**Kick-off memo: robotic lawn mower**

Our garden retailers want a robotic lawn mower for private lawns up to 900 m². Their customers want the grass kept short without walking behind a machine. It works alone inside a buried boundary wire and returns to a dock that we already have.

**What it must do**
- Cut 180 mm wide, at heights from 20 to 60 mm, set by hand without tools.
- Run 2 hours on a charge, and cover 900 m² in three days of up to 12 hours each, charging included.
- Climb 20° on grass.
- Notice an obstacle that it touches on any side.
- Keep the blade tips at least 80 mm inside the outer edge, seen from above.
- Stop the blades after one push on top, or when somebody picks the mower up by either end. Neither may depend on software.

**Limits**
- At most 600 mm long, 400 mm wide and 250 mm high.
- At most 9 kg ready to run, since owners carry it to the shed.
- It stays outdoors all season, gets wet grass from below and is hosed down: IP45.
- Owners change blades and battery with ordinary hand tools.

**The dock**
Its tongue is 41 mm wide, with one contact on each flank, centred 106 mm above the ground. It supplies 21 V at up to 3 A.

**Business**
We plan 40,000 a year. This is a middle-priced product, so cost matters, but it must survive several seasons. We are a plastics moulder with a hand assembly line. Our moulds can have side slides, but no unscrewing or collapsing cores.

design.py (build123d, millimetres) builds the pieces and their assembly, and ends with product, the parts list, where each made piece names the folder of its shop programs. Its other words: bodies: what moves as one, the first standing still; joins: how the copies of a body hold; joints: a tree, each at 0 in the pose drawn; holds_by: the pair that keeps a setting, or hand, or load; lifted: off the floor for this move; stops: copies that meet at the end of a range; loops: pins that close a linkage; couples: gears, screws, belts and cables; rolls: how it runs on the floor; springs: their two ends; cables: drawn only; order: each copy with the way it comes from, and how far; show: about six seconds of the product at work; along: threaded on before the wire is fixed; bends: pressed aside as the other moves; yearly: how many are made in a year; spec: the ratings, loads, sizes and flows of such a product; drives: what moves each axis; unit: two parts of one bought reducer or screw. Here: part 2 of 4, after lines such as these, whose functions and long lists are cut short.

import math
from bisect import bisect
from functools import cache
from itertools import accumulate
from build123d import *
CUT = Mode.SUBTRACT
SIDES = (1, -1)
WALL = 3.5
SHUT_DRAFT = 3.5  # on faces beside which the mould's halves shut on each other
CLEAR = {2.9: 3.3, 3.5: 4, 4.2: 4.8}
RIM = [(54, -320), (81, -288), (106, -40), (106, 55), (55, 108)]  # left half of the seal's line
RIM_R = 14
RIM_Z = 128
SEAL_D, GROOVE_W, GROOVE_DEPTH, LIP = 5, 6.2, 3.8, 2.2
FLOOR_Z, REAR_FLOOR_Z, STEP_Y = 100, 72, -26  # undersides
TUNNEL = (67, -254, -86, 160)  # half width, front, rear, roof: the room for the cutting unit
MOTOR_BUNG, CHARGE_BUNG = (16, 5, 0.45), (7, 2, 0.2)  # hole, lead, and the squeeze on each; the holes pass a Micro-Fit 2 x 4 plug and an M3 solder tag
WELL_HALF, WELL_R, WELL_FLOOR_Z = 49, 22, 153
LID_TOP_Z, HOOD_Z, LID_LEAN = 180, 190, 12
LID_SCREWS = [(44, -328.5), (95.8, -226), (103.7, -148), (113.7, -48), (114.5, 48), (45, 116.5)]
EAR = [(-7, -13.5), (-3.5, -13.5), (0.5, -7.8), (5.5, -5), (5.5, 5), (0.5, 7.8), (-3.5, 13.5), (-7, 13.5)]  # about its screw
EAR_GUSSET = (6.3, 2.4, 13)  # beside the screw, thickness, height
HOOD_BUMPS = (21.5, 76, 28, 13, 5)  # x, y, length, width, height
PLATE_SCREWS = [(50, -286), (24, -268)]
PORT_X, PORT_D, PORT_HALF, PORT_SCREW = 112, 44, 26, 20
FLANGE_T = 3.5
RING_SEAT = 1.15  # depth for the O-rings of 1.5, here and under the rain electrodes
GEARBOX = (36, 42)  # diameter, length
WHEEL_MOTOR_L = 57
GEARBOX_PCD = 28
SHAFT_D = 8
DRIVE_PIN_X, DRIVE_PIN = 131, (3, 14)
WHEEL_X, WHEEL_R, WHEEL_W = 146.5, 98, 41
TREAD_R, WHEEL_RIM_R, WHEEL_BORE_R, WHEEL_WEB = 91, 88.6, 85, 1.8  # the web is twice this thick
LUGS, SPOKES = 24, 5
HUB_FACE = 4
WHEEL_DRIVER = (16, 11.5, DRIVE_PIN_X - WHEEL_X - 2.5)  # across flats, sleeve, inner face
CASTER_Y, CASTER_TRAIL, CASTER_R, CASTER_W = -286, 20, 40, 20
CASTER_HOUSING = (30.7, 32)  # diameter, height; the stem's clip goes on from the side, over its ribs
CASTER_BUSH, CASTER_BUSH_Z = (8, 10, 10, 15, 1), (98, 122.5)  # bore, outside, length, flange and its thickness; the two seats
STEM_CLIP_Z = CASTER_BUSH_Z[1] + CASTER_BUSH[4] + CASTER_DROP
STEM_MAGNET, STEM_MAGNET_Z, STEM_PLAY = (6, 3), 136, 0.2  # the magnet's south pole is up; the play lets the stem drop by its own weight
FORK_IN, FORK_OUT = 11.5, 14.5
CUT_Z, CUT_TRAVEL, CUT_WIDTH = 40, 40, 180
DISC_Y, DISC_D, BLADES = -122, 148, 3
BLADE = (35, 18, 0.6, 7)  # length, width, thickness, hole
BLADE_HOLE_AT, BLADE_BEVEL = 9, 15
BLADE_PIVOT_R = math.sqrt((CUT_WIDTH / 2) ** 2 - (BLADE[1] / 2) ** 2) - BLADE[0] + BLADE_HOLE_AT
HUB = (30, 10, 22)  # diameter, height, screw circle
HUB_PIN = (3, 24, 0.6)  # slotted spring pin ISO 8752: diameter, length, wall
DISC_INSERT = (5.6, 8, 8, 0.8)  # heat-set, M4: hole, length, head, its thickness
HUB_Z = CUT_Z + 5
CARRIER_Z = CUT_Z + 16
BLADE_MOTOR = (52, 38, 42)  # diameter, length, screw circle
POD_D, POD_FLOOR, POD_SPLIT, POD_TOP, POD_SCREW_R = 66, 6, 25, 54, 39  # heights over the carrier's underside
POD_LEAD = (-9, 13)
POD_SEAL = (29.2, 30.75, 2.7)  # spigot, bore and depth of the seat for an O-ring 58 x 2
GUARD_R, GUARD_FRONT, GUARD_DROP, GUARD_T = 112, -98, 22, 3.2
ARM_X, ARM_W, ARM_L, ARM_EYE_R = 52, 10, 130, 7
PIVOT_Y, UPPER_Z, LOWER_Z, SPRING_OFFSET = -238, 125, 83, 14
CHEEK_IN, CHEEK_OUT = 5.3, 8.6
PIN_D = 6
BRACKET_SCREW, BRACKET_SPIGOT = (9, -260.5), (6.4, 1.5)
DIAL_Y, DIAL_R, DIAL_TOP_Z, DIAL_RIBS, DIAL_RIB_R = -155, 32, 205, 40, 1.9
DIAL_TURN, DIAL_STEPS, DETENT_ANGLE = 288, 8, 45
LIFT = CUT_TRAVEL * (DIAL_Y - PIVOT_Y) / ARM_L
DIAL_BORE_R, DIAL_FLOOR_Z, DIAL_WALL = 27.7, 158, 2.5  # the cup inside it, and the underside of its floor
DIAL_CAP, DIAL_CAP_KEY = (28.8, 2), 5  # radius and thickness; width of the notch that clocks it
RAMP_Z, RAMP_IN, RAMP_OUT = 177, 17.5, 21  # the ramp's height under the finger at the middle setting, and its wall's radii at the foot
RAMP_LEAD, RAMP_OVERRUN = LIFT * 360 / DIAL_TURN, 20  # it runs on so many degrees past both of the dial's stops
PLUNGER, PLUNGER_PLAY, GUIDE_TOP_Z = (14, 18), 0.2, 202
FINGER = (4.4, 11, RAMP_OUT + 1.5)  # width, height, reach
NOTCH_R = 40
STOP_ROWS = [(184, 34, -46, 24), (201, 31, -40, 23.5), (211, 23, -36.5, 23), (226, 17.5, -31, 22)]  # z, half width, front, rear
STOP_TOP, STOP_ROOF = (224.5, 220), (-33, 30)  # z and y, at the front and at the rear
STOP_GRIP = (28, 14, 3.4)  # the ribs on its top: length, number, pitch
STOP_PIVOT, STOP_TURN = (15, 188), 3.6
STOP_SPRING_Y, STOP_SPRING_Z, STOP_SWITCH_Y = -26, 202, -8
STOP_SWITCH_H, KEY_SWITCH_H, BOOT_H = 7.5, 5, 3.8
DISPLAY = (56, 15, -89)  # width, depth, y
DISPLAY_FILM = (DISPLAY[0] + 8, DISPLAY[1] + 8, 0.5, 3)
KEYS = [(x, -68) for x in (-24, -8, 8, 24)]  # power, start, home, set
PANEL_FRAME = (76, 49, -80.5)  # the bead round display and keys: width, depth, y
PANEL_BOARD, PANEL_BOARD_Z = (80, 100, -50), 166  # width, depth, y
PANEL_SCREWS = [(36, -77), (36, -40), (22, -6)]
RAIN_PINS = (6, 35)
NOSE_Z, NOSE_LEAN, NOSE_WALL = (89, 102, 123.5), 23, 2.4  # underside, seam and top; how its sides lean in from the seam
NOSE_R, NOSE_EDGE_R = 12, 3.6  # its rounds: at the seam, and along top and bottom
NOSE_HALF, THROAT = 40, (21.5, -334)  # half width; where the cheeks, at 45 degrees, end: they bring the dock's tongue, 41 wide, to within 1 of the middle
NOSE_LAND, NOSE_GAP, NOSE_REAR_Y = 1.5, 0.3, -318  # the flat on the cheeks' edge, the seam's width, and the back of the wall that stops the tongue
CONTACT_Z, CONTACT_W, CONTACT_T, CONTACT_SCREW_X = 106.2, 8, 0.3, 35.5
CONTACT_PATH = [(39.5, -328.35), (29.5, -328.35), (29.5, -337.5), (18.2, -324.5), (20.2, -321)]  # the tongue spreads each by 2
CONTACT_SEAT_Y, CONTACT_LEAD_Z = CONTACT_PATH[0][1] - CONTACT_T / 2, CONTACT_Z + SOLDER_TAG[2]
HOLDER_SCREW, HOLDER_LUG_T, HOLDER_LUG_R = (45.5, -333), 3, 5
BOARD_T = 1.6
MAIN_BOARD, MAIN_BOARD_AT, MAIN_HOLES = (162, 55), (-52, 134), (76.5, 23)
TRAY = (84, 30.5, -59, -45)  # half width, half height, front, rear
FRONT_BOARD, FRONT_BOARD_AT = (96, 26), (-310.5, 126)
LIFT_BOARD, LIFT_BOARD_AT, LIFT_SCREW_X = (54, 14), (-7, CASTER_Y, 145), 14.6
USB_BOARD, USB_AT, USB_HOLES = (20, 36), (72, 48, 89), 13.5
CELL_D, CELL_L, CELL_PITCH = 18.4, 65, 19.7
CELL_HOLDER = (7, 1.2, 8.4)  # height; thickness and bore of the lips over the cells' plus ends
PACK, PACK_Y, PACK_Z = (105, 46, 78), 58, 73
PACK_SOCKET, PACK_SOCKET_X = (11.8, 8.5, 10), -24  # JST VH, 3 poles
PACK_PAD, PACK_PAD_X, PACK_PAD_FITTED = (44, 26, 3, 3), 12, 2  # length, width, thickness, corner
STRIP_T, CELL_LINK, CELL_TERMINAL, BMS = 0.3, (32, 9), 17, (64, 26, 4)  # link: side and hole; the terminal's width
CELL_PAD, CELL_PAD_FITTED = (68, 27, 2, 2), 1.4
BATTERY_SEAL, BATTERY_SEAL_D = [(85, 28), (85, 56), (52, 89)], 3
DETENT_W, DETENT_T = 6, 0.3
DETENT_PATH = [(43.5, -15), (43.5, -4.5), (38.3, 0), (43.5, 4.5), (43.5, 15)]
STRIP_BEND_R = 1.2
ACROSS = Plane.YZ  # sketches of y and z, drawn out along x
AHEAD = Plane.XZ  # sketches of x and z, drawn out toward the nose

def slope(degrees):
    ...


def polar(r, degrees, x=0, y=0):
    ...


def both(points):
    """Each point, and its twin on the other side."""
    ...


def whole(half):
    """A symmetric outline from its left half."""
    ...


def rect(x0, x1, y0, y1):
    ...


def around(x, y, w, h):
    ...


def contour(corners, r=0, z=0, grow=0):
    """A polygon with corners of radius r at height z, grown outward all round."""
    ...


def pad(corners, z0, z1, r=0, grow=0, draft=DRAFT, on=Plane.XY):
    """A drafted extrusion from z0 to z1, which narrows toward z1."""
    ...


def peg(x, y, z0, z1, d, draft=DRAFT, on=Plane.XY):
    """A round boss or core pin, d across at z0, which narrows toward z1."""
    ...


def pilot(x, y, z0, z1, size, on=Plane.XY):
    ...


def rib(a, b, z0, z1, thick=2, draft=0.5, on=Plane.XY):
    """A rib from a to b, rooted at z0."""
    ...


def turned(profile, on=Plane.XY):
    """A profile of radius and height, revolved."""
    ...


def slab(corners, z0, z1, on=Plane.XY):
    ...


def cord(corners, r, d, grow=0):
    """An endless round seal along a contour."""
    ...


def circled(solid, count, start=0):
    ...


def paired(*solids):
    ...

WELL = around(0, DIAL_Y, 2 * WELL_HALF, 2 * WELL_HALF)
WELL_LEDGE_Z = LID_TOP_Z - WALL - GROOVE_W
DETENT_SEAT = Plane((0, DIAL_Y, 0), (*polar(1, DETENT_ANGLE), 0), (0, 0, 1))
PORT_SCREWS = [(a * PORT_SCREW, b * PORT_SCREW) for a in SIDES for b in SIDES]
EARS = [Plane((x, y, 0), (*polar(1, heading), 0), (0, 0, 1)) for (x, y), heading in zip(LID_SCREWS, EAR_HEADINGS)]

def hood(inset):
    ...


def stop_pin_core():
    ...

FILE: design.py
@cache
def lid_blank():
    under = LID_TOP_Z - WALL
    centre = Plane((0, DIAL_Y, 0))
    with BuildPart() as lid:
        add(pad(whole(RIM), RIM_Z, RIM_Z + 3.5, RIM_R, GROOVE_W / 2 + LIP))
        add(hood(0))
        # Ears for the screws, each braced to the wall by two gussets
        beside, thick, high = EAR_GUSSET
        wedge = slab([(-13, RIM_Z + 1), (1.5, RIM_Z + 1), (1.5, RIM_Z + 4), (-12, RIM_Z + 3.5 + high), (-13, RIM_Z + 3.5 + high)], -10, 10, AHEAD)
        gussets = [wedge & rib((-14, s * beside), (1.2, s * beside), RIM_Z, RIM_Z + 20, thick) for s in SIDES]
        add(paired(*(ear * feature for ear in EARS for feature in (pad(EAR, RIM_Z, RIM_Z + 3.5, 2), *gussets))))
        add(hood(WALL), mode=CUT)
        # Two hollow bumps on the hood, and the beads round rain electrodes and panel
        x, y, length, width, high = HOOD_BUMPS
        add(paired(peg(y, HOOD_Z + high - width / 2, x - length, x + length, width, 0, ACROSS) & pad(around(x, y, length, 2 * width), HOOD_Z - 1, HOOD_Z + high + 1, draft=12)))
        add(paired(pad(around(x, y, length - 8, width - 6), HOOD_Z - WALL - 1, HOOD_Z + high - WALL, 2, draft=5)), mode=CUT)
        width, depth, y = PANEL_FRAME
        for outline, r, z in ((around(0, RAIN_PINS[1], 2 * RAIN_PINS[0] + 11.6, 11.6), 5.5, HOOD_Z), (around(0, y, width, depth), 7, LID_TOP_Z)):
            add(pad(outline, z - 0.3, z + 0.7, r, draft=10) - pad(outline, z + 1, z - 0.5, r, -1.3, 10))
        # Collar over the well's seal
        bore, rim = GROOVE_DEPTH - GROOVE_W / 2, WELL_LEDGE_Z + 0.3
        add(pad(WELL, under + 0.5, rim, WELL_R, bore + 2.6, 0.5))
        add([pad(WELL, rim - 0.1, under, WELL_R, bore, 0.5), pad(WELL, rim - 0.2, rim + 1.6, WELL_R, bore + 1.1, 35)], mode=CUT)
        # Scale ring with a tick for each 5 of cut, the arc that the dial's lug stops on, and two ribs that keep the detent spring down
        add(turned([(DIAL_R, under + 1), (43, under + 1), (42.6, LID_TOP_Z + 1), (DIAL_R, LID_TOP_Z + 1)], centre))
        add(peg(0, DIAL_Y, under - 1, LID_TOP_Z + 2, 2 * DIAL_R + 1, -1), mode=CUT)
        tick = pad(rect(37, 41.5, -0.7, 0.7), LID_TOP_Z + 1.1, LID_TOP_Z + 0.4, draft=8)
        add([centre * tick.rotate(Axis.Z, 90 + DIAL_TURN * (k / DIAL_STEPS - 0.5)) for k in range(DIAL_STEPS + 1)], mode=CUT)
        dead = (360 - DIAL_TURN) / 2
        apex = 1.5 / math.sin(math.radians(dead))
        arc = turned([(38.3, under + 0.5), (41.3, under + 0.5), (41.2, under - 7), (38.4, under - 7)], DETENT_SEAT)
        add(arc & pad([(apex, 0), polar(70, -dead, apex), polar(70, dead, apex)], under + 1, under - 8, draft=0.5, on=DETENT_SEAT))
        add([pad(rect(39, 46, s * 7, s * 9.4), under + 0.5, WELL_FLOOR_Z + DETENT_W + 0.1, draft=0.5, on=DETENT_SEAT) for s in SIDES])
        # Display window, keys and the board's bosses
        width, depth, y = DISPLAY
        add(pad(around(0, y, width + 8, depth + 8), LID_TOP_Z + 0.5, LID_TOP_Z - 0.6, 3, 0.3, 5), mode=CUT)
        add([pad(around(0, y, width, depth), LID_TOP_Z + 1, under - 1, 2), peg(0, STOP_SWITCH_Y, LID_TOP_Z + 1, under - 1, 10.1)], mode=CUT)
        add([peg(x, y, LID_TOP_Z + 1, under - 1, 11.5) for x, y in KEYS], mode=CUT)
        add(paired(*(peg(x, y, under + 1, PANEL_BOARD_Z + BOARD_T, 6.8) for x, y in PANEL_SCREWS)))
        # Ribs that keep the upright boards down
        top = MAIN_BOARD_AT[1] + TRAY[1] + 0.1
        y, z = FRONT_BOARD_AT
        add(paired(rib((68, TRAY[2]), (68, TRAY[3]), under + 1, top), rib((30, y - 1), (30, y + 4), 148.6, z + FRONT_BOARD[1] / 2 + 0.1)))
        # Stop button's lugs and spring stud; bosses for the rain electrodes
        y, z = STOP_PIVOT
        add(paired(pad(rect(26.4, 30, y - 6, y + 5), LID_TOP_Z - 1, z + 5, draft=1), peg(*RAIN_PINS, HOOD_Z - 1, HOOD_Z - 8, 7)))
        add(peg(0, STOP_SPRING_Y, LID_TOP_Z - 1, LID_TOP_Z + 5, 4.4))
        holes = [peg(x, y, RIM_Z - 1, RIM_Z + 5, CLEAR[4.2], -1) for x, y in LID_SCREWS]
        holes += [pilot(x, y, PANEL_BOARD_Z + BOARD_T, under + 0.5, 2.9) for x, y in PANEL_SCREWS]
        add(paired(*holes, peg(*RAIN_PINS, HOOD_Z + 1, HOOD_Z - 9, 2.97, 0), peg(*RAIN_PINS, HOOD_Z + 1, HOOD_Z - RING_SEAT, 6.7, 0)), mode=CUT)
    return lid.part


def make_lid():
    with BuildPart() as lid:
        add(lid_blank())
        add(stop_pin_core(), mode=CUT)
        add(stop_pin_core().mirror(Plane.YZ), mode=CUT)
    return lid.part


def make_rim_seal():
    """40 Shore A, as are the other two: squeezed by a quarter, it asks about 150 N of each screw."""
    with BuildPart() as seal:
        add(cord(whole(RIM), RIM_R, SEAL_D, (SEAL_D - GROOVE_W) / 2))
    return seal.part


def make_well_seal():
    """Squeezed between the spigot of the well and the collar of the lid."""
    with BuildPart() as seal:
        add(cord(WELL, WELL_R, SEAL_D, (GROOVE_DEPTH - GROOVE_W) / 2))
    return seal.part


def make_battery_seal():
    with BuildPart() as seal:
        add(cord(whole(BATTERY_SEAL), 9, BATTERY_SEAL_D))
    return seal.part


def nose_outline(inset=0):
    """The charging port's six-sided section, in x and z."""
    low, seam, top = NOSE_Z
    half = NOSE_HALF - inset / math.cos(math.radians(NOSE_LEAN))
    return whole([(half - abs(z - seam) * slope(NOSE_LEAN), z) for z in (low + inset, seam, top - inset)])


def nose_prism(inset, y0, y1):
    """That section with its corners rounded, from y0 back to y1."""
    with BuildSketch(AHEAD.offset(-y0)) as section:
        Polygon(*nose_outline(inset), align=None)
        fillet(section.vertices().group_by(Axis.Y)[1], NOSE_R - inset)
        levels = section.vertices().group_by(Axis.Y)
        fillet(levels[0] + levels[-1], NOSE_EDGE_R - inset)
    return Solid.extrude(section.sketch.face(), (0, y1 - y0, 0))


def nose_block(rear):
    """Seen from the side its front is pointed as its section is, so that the cheeks' edges keep an even land."""
    x, y = THROAT
    front = nose_prism(0, -60, 60).rotate(Axis.Z, 90).translate((0, y + x + NOSE_LAND, 0))
    return nose_prism(0, -360, rear) - (slab(rect(-50, 50, -370, y), 80, 130) - front)


def funnel(behind=0):
    """The cheeks' faces in plan, or a line so far behind them: from the front to the throat's edge."""
    x, y = THROAT
    shift = behind * math.sqrt(0.5)
    return [(x + shift + 30, y + shift - 30), (x + shift, y + shift)]


def make_front_plate():
    """Carries the lower half of the charging port, whose rear wall stops the dock's tongue."""
    (bottom, seam, _), wall, (x, y) = NOSE_Z, NOSE_WALL, HOLDER_SCREW
    outline = whole([(x + HOLDER_LUG_R, y - HOLDER_LUG_R), (x + HOLDER_LUG_R, -310), (60, -296), (60, -276), (33, -272), (30, -261)])
    low, top, rear = FLOOR_Z - WALL, seam - NOSE_GAP, NOSE_REAR_Y - wall
    step = [(-370, top), (NOSE_REAR_Y - 1, top), (NOSE_REAR_Y, FLOOR_Z), (-250, FLOOR_Z)]  # the plate's top rises to the seam ahead of the tub
    with BuildPart() as plate:
        add(pad(outline, top + 1, low - 4, 4))
        add(pad(outline, low - 5, top, 4, -2.3) & slab([*((a - 2, z - WALL) for a, z in step), (-250, 80), (-370, 80)], -70, 70, ACROSS), mode=CUT)
        add(nose_block(NOSE_REAR_Y + 2) & pad(rect(-50, 50, -370, NOSE_REAR_Y + 0.3), top + 1, bottom - 1))
        add(slab([*step, (-250, 130), (-370, 130)], -70, 70, ACROSS), mode=CUT)
        add(paired(peg(x, y, top - 1, seam, 8), peg(x, y, top - 1, low - 5, 7.6), peg(x, y, seam - 1, seam + BRACKET_SPIGOT[1], BRACKET_SPIGOT[0] - 0.2, 5)))
        add(pad(whole([*funnel(), (THROAT[0], rear)]), bottom + wall, seam + 1, draft=-1), mode=CUT)
        # The cheeks are cored from above, and drained
        a, b = funnel(wall)[1]
        pocket = pad([(a + 20, b - 20), (a + 0.7, b - 0.7), (a + 0.7, rear), (a + 20, rear)], bottom + wall, seam + 1, draft=-1) & nose_prism(wall, -360, NOSE_REAR_Y)
        add(paired(pocket, peg(a + 4.5, rear - 4, bottom - 1, bottom + 4, 3, -1)), mode=CUT)
        add(paired(pilot(x, y, seam + 2, low - 6, 3.5), *(peg(x, y, FLOOR_Z + 1, low - 5, CLEAR[3.5], -1) for x, y in PLATE_SCREWS)), mode=CUT)
        add(peg(0, CASTER_Y, FLOOR_Z + 1, low - 1, 17), mode=CUT)
    return plate.part


def holder_cores():
    """The holes for the contacts' screws."""
    return [pilot(s * CONTACT_SCREW_X, CONTACT_Z, -CONTACT_SEAT_Y - 12, -CONTACT_SEAT_Y + 8.2, 2.9, AHEAD) for s in SIDES]


def holder_blank():
    (_, seam, top), wall, (x, y), seat = NOSE_Z, NOSE_WALL, HOLDER_SCREW, CONTACT_SEAT_Y
    bounds = pad(rect(-50, 50, -370, seat), seam, top + 1, draft=0.5)
    with BuildPart() as holder:
        add(nose_block(seat + 1) & bounds)
        room = pad(whole([*funnel(wall), (funnel(wall)[1][0], -300)]), seam - 1, top, draft=-0.5)
        add(nose_prism(wall, -360, -310) - room, mode=CUT)
        add(pad(whole([*funnel(), funnel(wall)[1], (funnel(wall)[1][0] + 6, -324)]), seam - 1, top - wall, draft=0.5), mode=CUT)
        # On each side a seat for the contact's foot, and a lug that squares the foot and sits on the front plate's spigot
        end = CONTACT_PATH[0][0] + 0.1
        root, r = NOSE_HALF - wall, HOLDER_LUG_R
        lug = [(root, y - r - 1.5), (x + r, y - r), (x + r, seat + 1.5), (end, seat + 1.5), (end, seat), (root, seat)]
        outer = pad(around(CONTACT_SCREW_X, seat - 4.75, 6.6, 9.5), seam, CONTACT_LEAD_Z + 1, draft=0.5)
        inner = pad(rect(CONTACT_SCREW_X - 3.3, x, seat - 9.5, seat + 1), seam, top, draft=-SHUT_DRAFT) & nose_prism(wall / 2, -360, -310) & bounds
        add(paired(inner, outer, pad(lug, seam, seam + HOLDER_LUG_T, draft=0.5)))
        add(paired(peg(x, y, seam - 1, seam + BRACKET_SPIGOT[1] + 0.1, BRACKET_SPIGOT[0]), peg(x, y, seam, seam + 5, CLEAR[3.5])), mode=CUT)
    return holder.part


def make_contact_holder():
    """The upper half of the charging port. The contacts lie behind its cheeks, screwed on from the rear."""
    with BuildPart() as holder:
        add(holder_blank())
        add(holder_cores(), mode=CUT)
    return holder.part


def bent_strip(path, thick):
    """The outline of a strip whose middle follows the path."""
    with BuildSketch() as strip:
        with BuildLine():
            FilletPolyline(*path, radius=STRIP_BEND_R + thick / 2)
        trace(line_width=thick)
    return strip.sketch


def make_charging_contact():
    with BuildPart() as contact:
        extrude(bent_strip(CONTACT_PATH, CONTACT_T), CONTACT_W / 2, both=True)
        add(peg(CONTACT_SCREW_X, 0, -CONTACT_SEAT_Y - 2, -CONTACT_SEAT_Y + 1, CLEAR[2.9], 0, AHEAD), mode=CUT)
    return contact.part


def bung(hole, lead, squeeze):
    """Larger than its hole and closer than its lead; the end that stands through the wall swells back and holds it. z = 0 is the flange's seat."""
    r, bore, end = hole / 2 + squeeze, lead / 2 - squeeze, -WALL - 2.2
    with BuildPart() as plug:
        add(turned([(bore, 1.5), (hole / 2 + 1.5, 1.5), (hole / 2 + 1.5, 0), (r, 0), (r, end + 1.2), (hole / 2 - 0.4, end), (bore, end)]))
    return plug.part


def make_motor_bung():
    # One side is slit with a knife to go round the finished lead, and the hole squeezes the slit shut
    return bung(*MOTOR_BUNG)


def make_charge_bung():
    return bung(*CHARGE_BUNG)


# ---------------------------------------------------------------- wheel drives; z points outward along the axle


def make_motor_flange():
    """Its back, z = 0, lies on the port. The bore takes the gearbox's pilot, a 688 bearing and an 8 x 16 x 5 lip seal."""
    with BuildPart() as flange:
        add(pad(around(0, 0, 2 * PORT_HALF, 2 * PORT_HALF), 0, FLANGE_T, 5))
        add(turned([(19.2, 1), (19.4, -8), (21.3, -8), (PORT_D / 2 - 0.2, -7), (PORT_D / 2 - 0.1, 1)]))
        add(turned([(20, 1), (22.4, 1), (22.2, 9), (20.2, 9)]))
        add(peg(0, 0, 1, 14, 21.4))
        add(circled(rib((10, 0), (21, 0), 1, 8), 4))
        add(turned([(0, -1), (8, -1), (8, 2), (7.96, 2.5), (7.96, 7.5), (6.5, 7.5), (6.5, 9), (8, 9), (8, 13.5), (8.5, 14), (8.5, 15), (0, 15)]), mode=CUT)
        add(circled(peg(GEARBOX_PCD / 2, 0, -1, RING_SEAT, 6.7), 4, 45), mode=CUT)  # seats for O-rings 3 x 1.5
        add([*circled(peg(GEARBOX_PCD / 2, 0, -1, 5, 3.3, -1), 4, 45), *(peg(a, b, -1, 5, CLEAR[3.5], -1) for a, b in PORT_SCREWS)], mode=CUT)
    return flange.part


def make_gearbox():
    d, length = GEARBOX
    with BuildPart() as box:
        add(turned([(4.05, 2), (7.95, 2), (7.95, 0), (d / 2, 0), (d / 2, -length), (2.05, -length), (2.05, 3 - length), (15.2, 3 - length), (15.2, -14), (4.05, -14)]))
        add(circled(peg(GEARBOX_PCD / 2, 0, 0, -7, 3, 0), 4, 45), mode=CUT)
    return box.part


def make_output_shaft():
    """The planet carriers and the shaft, with its cross hole and M8 end."""
    end = WHEEL_X + HUB_FACE + 13 - PORT_X
    with BuildPart() as shaft:
        add(turned([(0, end), (3.3, end), (SHAFT_D / 2, end - 0.7), (SHAFT_D / 2, -14.1), (15, -14.1), (15, 3.1 - GEARBOX[1]), (4.1, 3.1 - GEARBOX[1]), (4.1, -30), (0, -30)]))
        add(peg(0, DRIVE_PIN_X - PORT_X, -5, 5, DRIVE_PIN[0], 0, ACROSS), mode=CUT)
    return shaft.part


def make_wheel_motor():
    r, top = GEARBOX[0] / 2, -GEARBOX[1]
    end = top - WHEEL_MOTOR_L
    with BuildPart() as motor:
        add(turned([(2.05, top), (r, top), (r, end + 1), (r - 1, end), (2.05, end), (2.05, end + 9), (9.4, end + 9), (9.4, top - 7), (2.05, top - 7)]))
    return motor.part


def make_wheel_rotor():
    top = -GEARBOX[1]
    end = top - WHEEL_MOTOR_L
    with BuildPart() as rotor:
        add(turned([(0, -30.2), (4, -30.2), (4, top + 3.1), (2, top + 3.1), (2, top - 7.1), (9, top - 7.1), (9, end + 9.1), (2, end + 9.1), (2, end + 1), (0, end + 1)]))
    return rotor.part


DRIVER_BORE = SHAFT_D + 0.1
DRIVER_SLOT = (DRIVE_PIN[0] + 0.1, DRIVE_PIN_X - WHEEL_X + DRIVE_PIN[0] / 2)  # width, floor


def driver_profile(r):
    (_, sleeve, face), bore = WHEEL_DRIVER, DRIVER_BORE / 2
    return [(bore + 0.4, face), (r, face), (r, -WHEEL_WEB), (sleeve / 2, -WHEEL_WEB), (sleeve / 2, HUB_FACE), (bore, HUB_FACE), (bore, face + 0.6)]


def make_wheel_driver():
    """A steel hexagon, moulded into the wheel, that takes the torque from the shaft's pin; its sleeve takes the nut's clamp."""
    (flats, _, face), (width, floor) = WHEEL_DRIVER, DRIVER_SLOT
    with BuildPart() as driver:
        add(turned(driver_profile(flats)))
        with BuildSketch(Plane.XY.offset(face)):
            RegularPolygon(flats / 2, 6, major_radius=False)
        extrude(amount=HUB_FACE - face, mode=Mode.INTERSECT)
        add(slab(around(0, 0, 2 * flats, width), face, floor), mode=CUT)
    return driver.part


def make_wheel():
    half, web, (flats, sleeve, face) = WHEEL_W / 2, WHEEL_WEB, WHEEL_DRIVER
    with BuildPart() as body:
        add(turned([(0, HUB_FACE), (8.6, HUB_FACE), (8.7, web), (WHEEL_BORE_R, web), (WHEEL_BORE_R + 0.3, half), (WHEEL_RIM_R - 0.3, half), (WHEEL_RIM_R, 0),
                    (WHEEL_RIM_R - 0.3, -half), (WHEEL_BORE_R + 1.4, -half), (WHEEL_BORE_R + 1.1, -web), (12, -web), (11.7, face), (0, face)]))
        add(circled(rib((6, 0), (WHEEL_BORE_R + 2, 0), -1, -13, 2.6), 2 * SPOKES, 18) + circled(rib((76, 0), (WHEEL_BORE_R + 1, 0), 1, 12, 2.4), SPOKES))
        add([turned([(r - 1.3, -1), (r + 1.3, -1), (r + 1.2, -12), (r - 1.2, -12)]) for r in (32, 58)])
        add([peg(0, 0, HUB_FACE, -web, sleeve, 0), slab([polar(flats / math.sqrt(3), 60 * k) for k in range(6)], face, -web)], mode=CUT)
        inner = WHEEL_BORE_R - 4.8
        window = Solid.revolve(Face(Wire.make_polygon([(inner, 0, -2), (WHEEL_BORE_R - 0.03, 0, -2), (WHEEL_BORE_R, 0, web), (WHEEL_BORE_R - 0.5, 0, web + 0.5), (inner - 0.2, 0, web + 0.5)])), 11, Axis.Z)
        add(circled(window, SPOKES, 180 / SPOKES - 5.5), mode=CUT)
    return body.part


def tread(hand):
    """Two staggered rows of paddles, raked by hand."""
    half = WHEEL_W / 2
    with BuildPart() as tyre:
        add(turned([(WHEEL_RIM_R - 0.3, half), (TREAD_R - 0.9, half), (TREAD_R - 0.3, half - 0.6), (TREAD_R, 0), (TREAD_R - 0.3, -half), (WHEEL_RIM_R - 0.3, -half), (WHEEL_RIM_R, 0)]))
        lug = [(TREAD_R - 1.5, -4), (TREAD_R + 1, -2.3), (WHEEL_R, hand * 0.6 - 1.3), (WHEEL_R, hand * 0.6 + 1.3), (TREAD_R + 1, 2.3), (TREAD_R - 1.5, 4)]
        add(circled(pad(lug, 0, half - 1, draft=0.7), LUGS, 2 * hand) + circled(pad(lug, 0, 1 - half, draft=0.7), LUGS, 2 * hand + 180 / LUGS))
    return tyre.part


def make_left_tread():
    return tread(1)


def make_right_tread():
    return tread(-1)


def wheel_cover_body(inset):
    """Ring, dish, star and sunk fields; inset gives the hollow behind them."""
    r, floor = WHEEL_BORE_R - 0.3, 13 - inset
    dish = turned([(0, floor), (69 + inset * 0.7, floor), (72.5 + inset * 0.8, 20 - inset * 0.7), (75 + inset * 0.4, 21.8 - inset), (r - 2.8 - inset * 0.4, 21.8 - inset), (r - 0.2 - inset, 19.5 - inset * 0.5),
                   (r - inset, 2 - inset), (0, 2 - inset)])
    tip = 79 - 4 * inset
    arm = [(22, -7.6), (tip, tip * 0.08 - 9.4), (tip, 9.4 - tip * 0.08), (22, 7.6)]
    star = [tuple(Vector(*p).rotate(Axis.Z, 360 * k / SPOKES))[:2] for k in range(SPOKES) for p in arm]
    spokes = pad(star, 4, 26 - inset, 0, 4.2 - inset, 12)
    spokes &= turned([(0, 3), (77, 3), (77, 18.5 - inset), (22, 24.2 - inset), (0, 24.8 - inset)])
    field = pad([(32, -6), (54, -16), (54, 16), (32, 6)], 14, 7 - inset, 2, inset + 0.4, 15)
    return (dish + spokes).cut(*circled(field, SPOKES, 180 / SPOKES))


def make_wheel_cover():
    r = WHEEL_BORE_R - 0.3
    with BuildPart() as cover:
        add(wheel_cover_body(0))
        add(wheel_cover_body(2.4), mode=CUT)
        add(turned([(78, 0), (90, 0), (90, 12), (78, 12)]), mode=CUT)
        add(turned([(0, 0), (90, 0), (90, 3), (0, 3)]), mode=CUT)
        catch = -WHEEL_WEB - 0.1
        hook = [(r - 1.9, 12.5), (r - 0.08, 12.5), (r + 0.1, catch), (r + 0.9, catch), (r - 0.6, -6), (r - 1.7, -6)]
        add(circled(Solid.revolve(Face(Wire.make_polygon([(a, 0, z) for a, z in hook])), 20, Axis.Z).rotate(Axis.Z, -10) & pad(rect(70, 95, -7.8, 7.8), 13, -7, draft=SHUT_DRAFT), SPOKES, 180 / SPOKES))
    return cover.part


# ---------------------------------------------------------------- caster; its origin lies on the ground under the stem


def make_caster_housing():
    """A tube for the two bushes. It stands on the front plate, and its ribs bear in the tub's dome."""
    (d, height), (low, high), seat = CASTER_HOUSING, CASTER_BUSH_Z, CASTER_BUSH[1] / 2 - 0.03
    top, depth, lead = FLOOR_Z + height, CASTER_BUSH[2] - 0.7, 2.3
    with BuildPart() as housing:
        add(turned([(seat, low + lead), (seat + 0.3, low), (7.9, low), (8, FLOOR_Z), (d / 2, FLOOR_Z), (d / 2 - 0.05, FLOOR_Z + 2.5), (7.8, FLOOR_Z + 2.5), (7.5, high), (seat + 0.3, high), (seat, high - lead),
                    (seat, high - depth), (4.6, high - depth), (4.4, low + depth), (seat, low + depth)]))
        fin = turned([(7, FLOOR_Z + 2), (d / 2 - 0.1, FLOOR_Z + 2), (d / 2 - 0.6, top), (8.7, top), (8.4, high - 1), (7, high - 1)]) & rib((6, 0), (d, 0), FLOOR_Z, top + 1, 2.4)
        add(circled(fin, 6))
        add(pad(rect(-10, 10, d / 2 - 0.7, d), FLOOR_Z - 1, FLOOR_Z + 3, draft=-0.5), mode=CUT)  # a flat that keeps the gate's scar off the tub
    return housing.part


def stem_profile(grooved=True, stock=0):
    """The collar bears the nose on the lower bush; lifted, the clip hangs on the upper one. The cup on top takes the magnet."""
    r, collar, cup, top = (CASTER_BUSH[0] - STEM_PLAY) / 2 + stock, CASTER_BUSH_Z[0] - CASTER_BUSH[4], STEM_MAGNET[0] / 2 + 0.05, STEM_MAGNET_Z + STEM_MAGNET[1] - 0.5
    groove = [(r, STEM_CLIP_Z - 0.02), (3.5, STEM_CLIP_Z - 0.02), (3.5, STEM_CLIP_Z + 0.93), (r, STEM_CLIP_Z + 0.93)] * grooved
    return [(0, 83.5), (3.5, 83.5), (4, 84), (4, 94), (6.5, 94), (6.5, collar), (r, collar), *groove, (r, top - 0.5), (3.6, top), (cup, top), (cup, STEM_MAGNET_Z), (0, STEM_MAGNET_Z)]


def make_caster_stem():
    with BuildPart() as stem:
        add(turned(stem_profile()))
    return stem.part


def fork_core():
    return peg(CASTER_TRAIL, CASTER_R, 0, 60, PIN_D + 0.1, 0, ACROSS)


def fork_blank():
    t, z = CASTER_TRAIL, CASTER_R
    side = [(-11, 88), (-12, 84), (t - 9, z - 4), (t - 4, z - 9), (t + 4, z - 9), (t + 9, z - 4), (t + 8.5, z + 6), (17, 84), (13, 88)]
    with BuildPart() as fork:
        add(slab(side, -20, 20, ACROSS) & pad(rect(-FORK_OUT, FORK_OUT, -40, 60), z - 10, 90, draft=0.5))
        add(pad(rect(-FORK_IN - 0.1, FORK_IN + 0.1, -40, 60), z - 10, 84.5, draft=0.5), mode=CUT)
        add(peg(0, 0, 87, 94, 15))
        add(turned([(0, 94), (4.4, 94), (3.97, 93.2), (3.97, 85.5), (4.4, 84.5), (0, 84.5)]), mode=CUT)
    return fork.part


def make_caster_fork():
    with BuildPart() as fork:
        add(fork_blank())
        add(paired(fork_core()), mode=CUT)
    return fork.part


def make_caster_wheel():
    half = CASTER_W / 2
    with BuildPart() as roller:
        with BuildSketch(Plane.XZ):
            with BuildLine():
                Polyline((CASTER_R - 1.4, half), (CASTER_R - 3, half), (CASTER_R - 3.2, 1.2), (6, 1.2), (5.8, FORK_IN - 0.4), (PIN_D / 2 + 0.21, FORK_IN - 0.4), (PIN_D / 2 + 0.1, 0))
                Line((PIN_D / 2 + 0.1, 0), (CASTER_R, 0))
                TangentArc((CASTER_R, 0), (CASTER_R - 1.4, half), tangent=(0, 1))
            make_face()
        revolve(axis=Axis.Z)
        add(circled(rib((5, 0), (CASTER_R - 2, 0), 1, half - 3, 1.8), 6))
        mirror(about=Plane.XY)
    return roller.part


# ---------------------------------------------------------------- cutting unit

ARM_REAR = PIVOT_Y + ARM_L - DISC_Y  # the carrier's pivots, behind the disc's axis
POD_SCREWS = [polar(POD_SCREW_R, 45 + 90 * k) for k in range(4)]
POD_LIP_SEAL_Z = POD_FLOOR + WALL - 7.6
BRACKET_PINS = (UPPER_Z, UPPER_Z - SPRING_OFFSET, LOWER_Z)
CARRIER_PINS = (UPPER_Z, LOWER_Z + SPRING_OFFSET, LOWER_Z)


def channel(x, y0, y1, z0, z1):
    """Two cheeks for the arms, with their web at y0."""
    web = y0 + math.copysign(3.2, y1 - y0)
    return pad(rect(x - CHEEK_OUT, x + CHEEK_OUT, y0, y1), z0, z1, draft=0.5) - pad(rect(x - CHEEK_IN, x + CHEEK_IN, web, 2 * y1 - y0), z0, z1, draft=-0.5)


def bracket_cores():
    return [peg(0, z, -12, 50, PIN_D + 0.1, 0, ACROSS) for z in BRACKET_PINS]


def bracket_blank():
    x, y = BRACKET_SCREW[0], BRACKET_SCREW[1] - PIVOT_Y
    with BuildPart() as bracket:
        add([channel(0, -12.5, 8, FLOOR_Z, z) for z in (UPPER_Z + 8, LOWER_Z - 8)])
        add(pad(rect(-x - 6, x + 6, y - 6, -11), FLOOR_Z, FLOOR_Z - WALL, 3))
        add(slab([(y - 4, FLOOR_Z - 1), (-11, FLOOR_Z - 1), (-11, LOWER_Z - 2)], -3, 3, ACROSS) & pad(rect(-1.3, 1.3, -40, 0), FLOOR_Z, 70, draft=0.5))
        add([peg(s * x, y, FLOOR_Z - 0.1, FLOOR_Z + BRACKET_SPIGOT[1], BRACKET_SPIGOT[0], 5) for s in SIDES])
        add([peg(s * x, y, FLOOR_Z + 2, FLOOR_Z - 4, CLEAR[3.5], -1) for s in SIDES], mode=CUT)
    return bracket.part


def make_arm_bracket():
    with BuildPart() as bracket:
        add(bracket_blank())
        add(bracket_cores(), mode=CUT)
    return bracket.part


def arm_cores(lifts):
    """The left side's pivot holes; the origin is the fixed pivot."""
    return [peg(y, 0, 0, 110, PIN_D + 0.2, 0, ACROSS) for y in (0, ARM_L, *[DIAL_Y - PIVOT_Y] * lifts)]


def arm_bar(x0, x1, y0, y1):
    with BuildSketch(ACROSS.offset(x0 - 1)) as side:
        with Locations(((y0 + y1) / 2, 0)):
            SlotCenterToCenter(y1 - y0, 2 * ARM_EYE_R)
    return Solid.extrude(side.sketch.face(), (x1 - x0 + 2, 0, 0)) & pad(rect(x0, x1, y0 - 10, y1 + 10), 0, 10)


def arm_blank(lifts):
    """A frame of I-section. The upper one reaches back to the lift plunger with two cheeks."""
    cross, boss, pin = *((46, 6) if lifts else (24, 1.2)), DIAL_Y - PIVOT_Y
    x0, x1 = ARM_X - ARM_W / 2, ARM_X + ARM_W / 2
    with BuildPart() as arm:
        add(paired(arm_bar(x0, x1, 0, ARM_L), *[arm_bar(CHEEK_IN, CHEEK_OUT, cross + 3, pin)] * lifts))
        add(pad(rect(-ARM_X, ARM_X, cross - 9, cross + 9), 0, ARM_EYE_R - 1))
        bays = [rect(x0 + 2.5, x1 - 2.5, a, b) for a, b in ((6, 40), (42.5, pin - boss), (pin + boss, ARM_L - 6))] + [rect(a, b, cross - 6.4, cross + 6.4) for a, b in ((CHEEK_OUT + 0.5, 26), (28.4, x0 - 0.5))]
        add([*paired(*(pad(bay, 1.3, 9, 1, draft=-1) for bay in bays)), pad(around(0, cross, 2 * CHEEK_IN - 1, 12.8), 1.3, 9, 1, draft=-1)], mode=CUT)
        mirror(about=Plane.XY)
    return arm.part


def make_upper_arm():
    with BuildPart() as arm:
        add(arm_blank(True))
        add(paired(*arm_cores(True)), mode=CUT)
    return arm.part


def make_lower_arm():
    with BuildPart() as arm:
        add(arm_blank(False))
        add(paired(*arm_cores(False)), mode=CUT)
    return arm.part


def carrier_cores():
    return [peg(ARM_REAR, z - CARRIER_Z, ARM_X - 12, 120, PIN_D + 0.1, 0, ACROSS) for z in CARRIER_PINS]

def carrier_blank():
    """Its origin is on the disc's axis, at its underside."""
    r, (spigot, bore, depth) = POD_D / 2, POD_SEAL
    with BuildPart() as carrier:
        add(pad(whole([(34, -36), (ARM_X + 10, 0), (ARM_X + 10, 34)]), 0, WALL, 5))
        add(turned([(spigot, 1), (r + 0.2, 1), (r - 0.1, POD_SPLIT), (bore + 0.4, POD_SPLIT), (bore, POD_SPLIT - 0.7), (bore, POD_SPLIT - depth), (spigot + 0.25, POD_SPLIT - depth)]))
        add([peg(x, y, 1, POD_SPLIT, 8.6) for x, y in POD_SCREWS] + circled(rib((r - 1.5, 0), (POD_SCREW_R, 0), 1, POD_SPLIT - 1, 2.4), 4, 45))
        # The channels' tops meet the tunnel's roof when the unit rides up
        add(paired(channel(ARM_X, ARM_REAR + 12.5, ARM_REAR - 8, 1, TUNNEL[3] - CUT_TRAVEL / 2 - 1 - CARRIER_Z), rib((r - 2.5, 10), (ARM_X - CHEEK_IN - 1, 10), 1, 16, 2.4)))
        add([pilot(x, y, z0, z1, 3.5) for x, y in POD_SCREWS for z0, z1 in ((0, 11.3), (POD_SPLIT, POD_SPLIT - 11.3))], mode=CUT)
        # The pod's raised floor. The motor's pilot shuts an 8 x 16 x 5 lip seal into the boss under it, and each screw has a seat for an O-ring 4 x 1.5
        top = POD_FLOOR + WALL
        add(peg(0, 0, -1, POD_FLOOR, 2 * spigot + 0.5), mode=CUT)
        add(turned([(0, 0.4), (10.6, 0.4), (10.7, POD_FLOOR), (spigot + 1, POD_FLOOR), (spigot + 1, top), (0, top)]))
        add(turned([(0, 0), (6, 0), (6.05, POD_LIP_SEAL_Z), (7.96, POD_LIP_SEAL_Z), (7.96, top - 3.1), (8.4, top - 2.6), (9.05, top - 2.6), (9.1, top - 0.4), (9.5, top), (0, top)]), mode=CUT)
        add([*circled(peg(BLADE_MOTOR[2] / 2, 0, top + 1, POD_FLOOR - 1, 4.4, -1), 4), *circled(peg(BLADE_MOTOR[2] / 2, 0, top + 1, top - RING_SEAT, 7.7), 4)], mode=CUT)
    return carrier.part


def make_carrier():
    with BuildPart() as carrier:
        add(carrier_blank())
        add(paired(*carrier_cores()), mode=CUT)
    return carrier.part


def make_motor_cover():
    r, spigot = POD_D / 2, POD_SEAL[0]
    with BuildPart() as cover:
        add(turned([(spigot - 0.5, POD_SPLIT - 4.5), (spigot - 0.03, POD_SPLIT - 3.7), (spigot, POD_SPLIT), (r, POD_SPLIT), (r - 0.1, POD_SPLIT + 2.5), (r - 3, POD_SPLIT + 2.5), (r - 3.4, POD_TOP - 3),
                    (r - 6.4, POD_TOP), (0, POD_TOP), (0, POD_TOP - WALL), (r - 7.4, POD_TOP - WALL), (r - 6, POD_TOP - 4.9), (r - 5.7, POD_SPLIT - 4.5)]))
        add(circled(pad(rect(r - 2.5, POD_SCREW_R + 4.5, -4.5, 4.5), POD_SPLIT, POD_SPLIT + 2.5, 2), 4, 45))
        add([*(peg(x, y, POD_SPLIT - 1, POD_SPLIT + 4, CLEAR[3.5], -1) for x, y in POD_SCREWS), peg(*POD_LEAD, POD_TOP - 4, POD_TOP + 1, MOTOR_BUNG[0], -1)], mode=CUT)
    return cover.part


def make_guard():
    """Hangs under the carrier: a shallow hood, open toward the nose."""
    outline, lean = rect(-GUARD_R, GUARD_R, -300, GUARD_R), 52
    with BuildPart() as guard:
        add(pad(outline, -GUARD_DROP, 0, GUARD_R - 1, draft=lean))
        add(pad(outline, -GUARD_DROP, GUARD_T - GUARD_DROP, GUARD_R - 1, 3))
        gusset = slab([(GUARD_R - 21, -6.5), (GUARD_R + 1, 2 - GUARD_DROP), (GUARD_R - 4, 2 - GUARD_DROP)], -3, 3, AHEAD) & pad(rect(80, 120, -1.2, 1.2), -GUARD_DROP, 0)
        add([gusset.rotate(Axis.Z, a) for a in range(15, 180, 30)] + paired(*(gusset.translate((0, y, 0)) for y in (-20, -50, -80))))
        add(pad(outline, -GUARD_DROP - 1, -GUARD_T, GUARD_R - 1, -3.9, lean), mode=CUT)
        add(pad(rect(-150, 150, -400, GUARD_FRONT), 1, -30, draft=-1), mode=CUT)
        add([peg(0, 0, 1, -4, 56), *(peg(x, y, 1, -4, CLEAR[3.5], -1) for x, y in POD_SCREWS)], mode=CUT)
    return guard.part


def make_blade_motor():
    d, length, circle = BLADE_MOTOR
    with BuildPart() as motor:
        add(turned([(4.05, -2.5), (9, -2.5), (9, 0), (d / 2, 0), (d / 2, length - 2), (d / 2 - 2, length), (0, length), (0, length - 2), (4.05, length - 2), (4.05, length - 9), (15.4, length - 9), (15.4, 8), (4.05, 8)]))
        add(circled(peg(circle / 2, 0, 0, 11, 4, 0), 4), mode=CUT)
    return motor.part


def make_blade_rotor():
    length, end = BLADE_MOTOR[1], HUB_Z - CARRIER_Z - POD_FLOOR - WALL
    with BuildPart() as rotor:
        add(turned([(0, end), (3.5, end), (3.99, end + 0.5), (3.99, 8.1), (15, 8.1), (15, length - 9.1), (4, length - 9.1), (4, length - 2.5), (0, length - 2.5)]))
        add(peg(0, end + HUB[1] / 2, -5, 5, HUB_PIN[0], 0, AHEAD), mode=CUT)
    return rotor.part


def make_blade_hub():
    """A spring pin through hub and shaft carries the torque, and the disc's weight."""
    d, height, circle = HUB
    with BuildPart() as hub:
        Cylinder(d / 2, height, align=(Align.CENTER, Align.CENTER, Align.MIN))
        chamfer(hub.edges().filter_by(GeomType.CIRCLE).sort_by(Axis.Z)[-1], 0.5)
        add([turned([(0, 0), (SHAFT_D / 2, 0), (SHAFT_D / 2, height - 0.5), (SHAFT_D / 2 + 0.5, height), (0, height)]), peg(0, height / 2, -d, d, HUB_PIN[0], 0, AHEAD), *circled(peg(circle / 2, 0, 0, height, 4, 0), BLADES, 60)], mode=CUT)
    return hub.part


def make_disc():
    """Its top face, z = 0, lies on the hub, and its collar stands over both ends of the hub's pin."""
    r, hub, low, (hole, length, _, _) = DISC_D / 2, HUB[0] / 2, CUT_Z + 1 - HUB_Z, DISC_INSERT
    collar = HUB[1] / 2 + 2
    with BuildPart() as disc:
        add(turned([(0, -WALL), (r, -WALL), (r - 0.1, 2.5), (r - 2.4, 2.5), (r - 2.5, 0), (hub + 2.5, 0), (hub + 2.3, collar), (hub + 0.6, collar), (hub + 0.2, collar - 0.6), (hub + 0.1, 0), (0, 0)]))
        add(circled(peg(BLADE_PIVOT_R, 0, -1, low + length, 12.6), BLADES) + circled(peg(BLADE_PIVOT_R, 0, -1, low, 12.6), BLADES) + circled(rib((hub + 1, 0), (r - 1, 0), -1, 2.4), 2 * BLADES, 30))
        add(circled(peg(BLADE_PIVOT_R, 0, low - 1, collar, hole, 0), BLADES) + circled(peg(HUB[2] / 2, 0, -4, 1, 4.4, -1), BLADES, 60), mode=CUT)
    return disc.part


def make_blade():
    """Ground on both long edges; its origin is the middle of its hole."""
    length, width, thick, hole = BLADE
    bevel = (thick - 0.1) / slope(BLADE_BEVEL)
    with BuildPart() as blade:
        with BuildSketch(Plane.YZ.offset(-BLADE_HOLE_AT)):
            Polygon((-width / 2, 0), (width / 2, 0), (width / 2, 0.1), (width / 2 - bevel, thick), (bevel - width / 2, thick), (-width / 2, 0.1), align=None)
        extrude(amount=length)
        Hole(hole / 2)
    return blade.part


BLADE_SCREW = [(0, 2.6), (4.6, 2.6), (5.5, 1.7), (5.5, 0), (3.3, 0), (3.3, -1.1), (1.55, -1.1), (1.55, -2), (2, -2), (2, -8.6), (1.6, -9.1), (0, -9.1)]


def make_blade_screw():
    """M4 x 8 with a shoulder that the blade swings on, and a relief under it."""
    with BuildPart() as screw:
        add(turned(BLADE_SCREW))
        with BuildSketch(Plane.XY.offset(BLADE_SCREW[0][1])):
            RegularPolygon(1.5, 6, major_radius=False)
        extrude(amount=-2, mode=CUT)
    return screw.part


def pin_profile(grip, grooved=True):
    """A headed pin with a groove for a DIN 6799 clip, size 5, and a point that draws its holes into line."""
    r = PIN_D / 2 - 0.03
    groove = [(r, -grip), (2.5, -grip), (2.5, -grip - 0.75), (r, -grip - 0.75)] * grooved
    return [(0, 1.8), (4.2, 1.8), (4.7, 1.3), (4.7, 0), (r, 0), *groove, (r, -grip - 1.8), (r - 1, -grip - 3.6), (0, -grip - 3.6)]


SHORT_GRIP, LONG_GRIP = 2 * CHEEK_OUT + 0.1, 2 * FORK_OUT + 0.1


def make_pivot_pin():
    with BuildPart() as pin:
        add(turned(pin_profile(SHORT_GRIP)))
    return pin.part


def make_axle_pin():
    with BuildPart() as pin:
        add(turned(pin_profile(LONG_GRIP)))
    return pin.part


# ---------------------------------------------------------------- height dial; origins lie on the ground under its axis


def make_lift_plunger():
    """Hangs on the dial's ramp by its finger, and carries the upper arm's pin in a slot. Ramp and finger are greased with silicone grease."""
    (width, height, reach), half = FINGER, PLUNGER[1] / 2
    foot = RAMP_Z + width / 2 * (math.hypot(1, RAMP_LEAD / (math.tau * RAMP_IN)) - 1)  # the finger's round underside touches the slope
    with BuildPart() as plunger:
        add(pad(around(0, 0, *PLUNGER), UPPER_Z, foot + height + 2, 1.5, draft=0) & pad(rect(0.01 - half, half - 0.01, UPPER_Z + 9.5, foot + height + 0.5), 0, 10, draft=0.6, on=ACROSS))
        add(pad(rect(-7.4, 6.8, UPPER_Z - 6.3, UPPER_Z + 17), 0, CHEEK_IN - 0.3, 6, on=ACROSS))
        add([pad(rect(2.6 - half, half - 2.6, z, z + 14.6), 1.1, 10, 1.5, draft=-1, on=ACROSS) for z in (UPPER_Z + 11.8, UPPER_Z + 28.6, UPPER_Z + 45.4)], mode=CUT)
        add(pad(rect(-5, 4.4, UPPER_Z + 5.6, UPPER_Z + 15), 1.1, 10, 1.5, draft=-1, on=ACROSS), mode=CUT)
        add(pad(around(-0.3, UPPER_Z, PIN_D + 1.8, PIN_D + 0.1), 0, 14, 2.9, draft=-0.5, on=ACROSS), mode=CUT)
        mirror(about=Plane.YZ)
        with BuildSketch(AHEAD.offset(1 - half)):
            with Locations((0, foot + height / 2)):
                SlotOverall(height, width, rotation=90)
        extrude(amount=half - 1 - reach)
    return plunger.part


def ramp_wall():
    """A round wall on the dial's floor. Its top edge is a right-hand helix, which passes RAMP_Z behind the axis."""
    half, middle, lean = DIAL_TURN / 2 + RAMP_OVERRUN + 8, (RAMP_IN + RAMP_OUT) / 2, (DIAL_TOP_Z - DIAL_FLOOR_Z) * slope(0.5)
    low, start = RAMP_Z - RAMP_LEAD * half / 360, 90 - half
    helix = Edge.make_helix(RAMP_LEAD, 2 * (RAMP_Z - low), middle, (0, 0, low))
    section = Face(Wire.make_polygon([(r, 0, z) for r, z in rect(RAMP_IN - 1, RAMP_OUT + 1, low - 2 * LIFT, low)]))
    wall = turned([(RAMP_IN, DIAL_FLOOR_Z), (RAMP_OUT, DIAL_FLOOR_Z), (RAMP_OUT - lean, DIAL_TOP_Z), (RAMP_IN + lean, DIAL_TOP_Z)])
    return wall.rotate(Axis.Z, -90) & Solid.sweep(section, helix, is_frenet=True).rotate(Axis.Z, start)


def make_dial():
    """A ribbed cup on a notched skirt. The skirt stands on the well's floor and is shut in under the lid; the ramp stands in the cup."""
    shoulder, foot, top, (seat, depth) = LID_TOP_Z - WALL - 0.3, WELL_FLOOR_Z + 0.05, DIAL_TOP_Z, DIAL_CAP
    root, floor, bore = DIAL_R - DIAL_RIB_R, DIAL_FLOOR_Z + DIAL_WALL, DIAL_BORE_R
    with BuildPart() as dial:
        add(turned([(35, foot), (NOTCH_R, foot), (NOTCH_R - 0.1, foot + 4), (37.7, foot + 4), (37.3, shoulder), (DIAL_R + 0.2, shoulder), (DIAL_R + 0.1, LID_TOP_Z + 2), (root + 0.4, LID_TOP_Z + 2),
                    (root + 0.15, top - 0.4), (root - 0.25, top), (bore, top), (bore - 0.4, floor + 1.2), (bore - 1.6, floor), (RAMP_OUT - 1, floor), (RAMP_OUT - 1, DIAL_FLOOR_Z),
                    (bore + 1.9, DIAL_FLOOR_Z), (bore + 2.2, shoulder - DIAL_WALL), (34.7, shoulder - DIAL_WALL)]))
        grip = turned([(0, LID_TOP_Z + 1), (DIAL_RIB_R, LID_TOP_Z + 1), (DIAL_RIB_R - 0.2, top - 1.6), (DIAL_RIB_R - 1, top - 0.6), (0, top - 0.6)])
        add(circled(grip.translate((root, 0, 0)), DIAL_RIBS))
        add(peg(0, 0, top - depth, top + 1, 2 * seat + 0.1, -1) - pad(around(0, -seat, DIAL_CAP_KEY - 0.3, 4), top - depth - 1, top + 2), mode=CUT)
        # The ramp, and the gap between its ends that lets the dial down over the plunger's finger
        add(ramp_wall())
        gap = 180 - DIAL_TURN / 2 - RAMP_OVERRUN
        add(pad([polar(r, s * gap - 90) for r, s in ((10, -1), (FINGER[2] + 2.5, -1), (FINGER[2] + 2.5, 1), (10, 1))], DIAL_FLOOR_Z - 1, top, draft=-0.5), mode=CUT)
        # The lug that meets the lid's stop, and a notch for each setting
        add(pad(rect(36.5, 41.3, -1.5, 1.5), foot, shoulder - 1, draft=0.7).rotate(Axis.Z, DETENT_ANGLE + 180))
        notch = pad([(NOTCH_R - 1.9, 0), (NOTCH_R + 2, -3.4), (NOTCH_R + 2, 3.4)], foot - 1, foot + 5, draft=-0.5)
        add([notch.rotate(Axis.Z, DETENT_ANGLE + DIAL_TURN * (k / DIAL_STEPS - 0.5)) for k in range(DIAL_STEPS + 1)], mode=CUT)
    return dial.part


def make_dial_cap():
    """Closes the dial's top, clocked by a notch; its raised arrow points at the scale."""
    r, thick = DIAL_CAP
    with BuildPart() as cap:
        add(peg(0, 0, DIAL_TOP_Z - thick, DIAL_TOP_Z - 0.1, 2 * r))
        add(pad([(-4, -12), (4, -12), (0, 21)], DIAL_TOP_Z - 0.5, DIAL_TOP_Z + 0.3, 0.4, draft=3))
        add(pad(around(0, -r, DIAL_CAP_KEY, 4.3), DIAL_TOP_Z - thick - 1, DIAL_TOP_Z + 1, draft=-1), mode=CUT)
    return cap.part


def make_detent_spring():
    with BuildPart() as leaf:
        extrude(bent_strip(DETENT_PATH, DETENT_T), DETENT_W)
    return leaf.part


# ---------------------------------------------------------------- stop button, panel, boards and battery


def button_body(inset):
    rings = [contour(rect(-half, half, front, rear), 3.5, z - inset * (k == 0), -inset * (1.2 if k else 1)) for k, (z, half, front, rear) in enumerate(STOP_ROWS)]
    roof = [(-60, STOP_TOP[0] - inset), *((y, z - inset) for y, z in zip(STOP_ROOF, STOP_TOP)), (STOP_ROOF[1], 170), (-60, 170)]
    return Solid.make_loft(rings, ruled=True) & slab(roof, -40, 40, ACROSS)


def button_core():
    return peg(*STOP_PIVOT, 25, 80, 4.2, 0, ACROSS)


def button_blank():
    (low, _, foot, rear), roof = STOP_ROWS[0], STOP_TOP[0] - 3
    with BuildPart() as button:
        add(button_body(0))
        for k in range(-5, 6):
            x = k * 5.2
            top = STOP_TOP[0] - 1 if abs(k) < 4 else 212 - (abs(k) - 4) * 6.5
            face = lambda z: foot + (z - low) * 0.355
            add(slab([(foot - 3, low), (foot + 2, low), (face(top) + 2, top), (face(top) - 3, top - 0.5)], x - 3, x + 3, ACROSS) & pad(around(x, -40, 2.8, 40), low, 226, draft=0.5))
        length, count, pitch = STOP_GRIP
        top = Plane((0, STOP_ROOF[0], STOP_TOP[0]), (1, 0, 0), (0, STOP_TOP[0] - STOP_TOP[1], STOP_ROOF[1] - STOP_ROOF[0]))
        add([pad(around(0, 6 + k * pitch, length, 2.2), -0.5, 0.5, 0.6, draft=20, on=top) for k in range(count)])
        add(button_body(2.2), mode=CUT)
        # Spring seat, pusher for the switch, and the heel that rests on the lid
        add(turned([(1.4, STOP_SPRING_Z - 4), (2.3, STOP_SPRING_Z - 4), (2.4, STOP_SPRING_Z), (3.8, STOP_SPRING_Z), (4, roof + 1), (1.2, roof + 1)], Plane((0, STOP_SPRING_Y, 0))))
        add([rib((-a, STOP_SWITCH_Y - b), (a, STOP_SWITCH_Y + b), roof, LID_TOP_Z + BOOT_H + 0.1, 2.2) for a, b in ((3.2, 0), (0, 3.2))])
        add(pad(rect(-12, 12, rear - 2.1, rear - 0.1), low + 0.5, LID_TOP_Z))
    return button.part


def make_stop_button():
    with BuildPart() as button:
        add(button_blank())
        add(paired(button_core()), mode=CUT)
    return button.part


def make_switch_cover():
    """A rubber boot that seals the lid over the stop switch; its stem passes the stroke on, and takes up what is too much. z = 0 is the lid's top."""
    stem = PANEL_BOARD_Z + BOARD_T + STOP_SWITCH_H - LID_TOP_Z  # it ends at the free height of the switch's plunger, so that the switch resets
    with BuildPart() as boot:
        add(turned([(0, BOOT_H), (2.6, BOOT_H), (5, 1.2), (7, 1.2), (7, 0), (5.35, 0), (5.3, -WALL), (5.7, -WALL), (4.8, -WALL - 1.2), (4, -WALL - 1.2), (3.9, 0.6), (2.6, 2), (2.1, 2), (2, stem), (0, stem)]))
    return boot.part


def make_keypad():
    """Its keys plug their holes, and its feet stand on the board and keep it up; z = 0 is the lid's underside."""
    reach = PANEL_BOARD_Z + BOARD_T + KEY_SWITCH_H + 0.2 - LID_TOP_Z + WALL
    with BuildPart() as mat:
        add(pad(around(0, KEYS[0][1], 63, 16), 0, -1.2, 3))
        add([turned([(0, -0.5), (6.05, -0.5), (5.95, 4.2), (4.9, 5.3), (0, 5.3)], Plane((x, y, 0))) for x, y in KEYS])
        add([peg(x, y, -2, 3.8, 9, 2) for x, y in KEYS], mode=CUT)
        add([peg(x, y, 4, reach, 3.2) for x, y in KEYS] + [peg(x + 8, y, -1, reach - KEY_SWITCH_H - 0.4, 3.4) for x, y in KEYS[:-1]])
    return mat.part


def flat(width, depth, thick, r, holes=(), d=3.2):
    with BuildPart() as sheet:
        with BuildSketch():
            RectangleRounded(width, depth, r)
            if holes:
                with Locations(*holes):
                    Circle(d / 2, mode=CUT)
        extrude(amount=thick)
    return sheet.part


def make_display_window():
    return flat(*DISPLAY_FILM)


RAIN_PIN = [(0, 1.1), (3.3, 1.1), (3.9, 0.6), (3.9, 0), (1.5, 0), (1.5, -14.4), (1.1, -15), (0, -15)]


def make_rain_electrode():
    with BuildPart() as pin:
        add(turned(RAIN_PIN))
    return pin.part


MAIN_BOARD_HOLES = [(a * MAIN_HOLES[0], b * MAIN_HOLES[1]) for a in SIDES for b in SIDES]
PANEL_BOARD_HOLES = [(x, y - PANEL_BOARD[2]) for x, y in both(PANEL_SCREWS)]
LIFT_BOARD_HOLES = [(s * LIFT_SCREW_X - LIFT_BOARD_AT[0], 0) for s in SIDES]
USB_BOARD_HOLES = [(0, s * USB_HOLES) for s in SIDES]


def make_main_board():
    return flat(*MAIN_BOARD, BOARD_T, 2, MAIN_BOARD_HOLES)


def make_boundary_board():
    return flat(*FRONT_BOARD, BOARD_T, 1)


def make_panel_board():
    return flat(*PANEL_BOARD[:2], BOARD_T, 2, PANEL_BOARD_HOLES)


def make_lift_board():
    return flat(*LIFT_BOARD, BOARD_T, 2, LIFT_BOARD_HOLES)


def make_usb_board():
    return flat(*USB_BOARD, BOARD_T, 2, USB_BOARD_HOLES)


def make_board_tray():
    """In the main board's frame: z = 0 is the board's underside."""
    half, high, front, rear = TRAY
    back, mouth = front - MAIN_BOARD_AT[0], rear - MAIN_BOARD_AT[0]
    with BuildPart() as tray:
        add(pad(around(0, 0, 2 * half, 2 * high), mouth, back, 3, draft=0.5))
        add(pad(around(0, 0, 2 * half, 2 * high), mouth + 1, back + 2.2, 3, -2, 0.5), mode=CUT)
        add([peg(x, y, back + 1, 0, 6.8) for x, y in MAIN_BOARD_HOLES] + [rib((x, -20), (x, 20), back + 1, -3.2) for x in (-26, 26)])
        add([peg(x, y, back + 1, 0, 3.2) for x, y in both([(22, 23), (22, -23)])])  # props behind the plugs
        add([pilot(x, y, 0, back - 1, 2.9) for x, y in MAIN_BOARD_HOLES], mode=CUT)
    return tray.part


def make_battery_case():
    width, depth, height = PACK
    with BuildPart() as case:
        add(pad(around(0, 0, width, depth), 0, height, 11.5, draft=-0.5))
        add(pad(around(0, 0, width, depth), 2, height + 1, 11.5, -2.2, -0.5), mode=CUT)
    return case.part


def make_battery_cap():
    """Welded on; z = 0 is the case's rim. Its ribs keep protection module and cells down."""
    width, depth, height = PACK
    outline, grown = around(0, 0, width, depth), height * slope(0.5)
    reach = 2 + 2 * STRIP_T + CELL_L + CELL_PAD_FITTED + BMS[2] - height
    with BuildPart() as cap:
        add(pad(outline, 0, 2, 11.5, grown))
        add(pad(outline, 0.5, -3, 11.5, grown - 2.3) - pad(outline, -4, 0, 11.5, grown - 3.8))
        add([rib((x, -10), (x, 10), 0.5, reach, 1.5) for x in (-12, 20)])
        add(pad(around(PACK_SOCKET_X, 0, *PACK_SOCKET[:2]), -1, 3, 1, 1.2, -1), mode=CUT)
    return cap.part


def cell_holder(r, plus):
    """Ten rings of outer radius r that keep the cans apart. The columns that show their plus ends get lips, which lie between shoulder and link. z = 0 is the cells' end."""
    height, lip, bore = CELL_HOLDER
    cells = [(k * CELL_PITCH, s * CELL_PITCH / 2, lip if k in plus else -1) for k in range(-2, 3) for s in SIDES]
    with BuildPart() as holder:
        add([peg(x, y, 0, height, 2 * r) for x, y, _ in cells])
        add([peg(x, y, floor, height + 1, CELL_D + 0.1, -0.7) for x, y, floor in cells], mode=CUT)
        add([peg(x, y, -1, lip + 1, bore, -1) for x, y, floor in cells if floor > 0], mode=CUT)
        add(pad(rect(2 * CELL_PITCH + r - 0.35, 60, -30, 30), 0, height + 1, draft=-0.5), mode=CUT)  # a flat that keeps the gate's scar off the case
    return holder.part


def make_lower_cell_holder():
    return cell_holder(10.7, (-1, 1))


def make_upper_cell_holder():
    return cell_holder(11.2, (-2, 0, 2))


def make_cell_link():
    return flat(CELL_LINK[0], CELL_LINK[0], STRIP_T, 2, [(0, 0)], CELL_LINK[1])


def make_cell_terminal():
    return flat(CELL_TERMINAL, CELL_LINK[0], STRIP_T, 2)


def make_cell_pad():
    return flat(*CELL_PAD)


def make_pack_pad():
    return flat(*PACK_PAD)
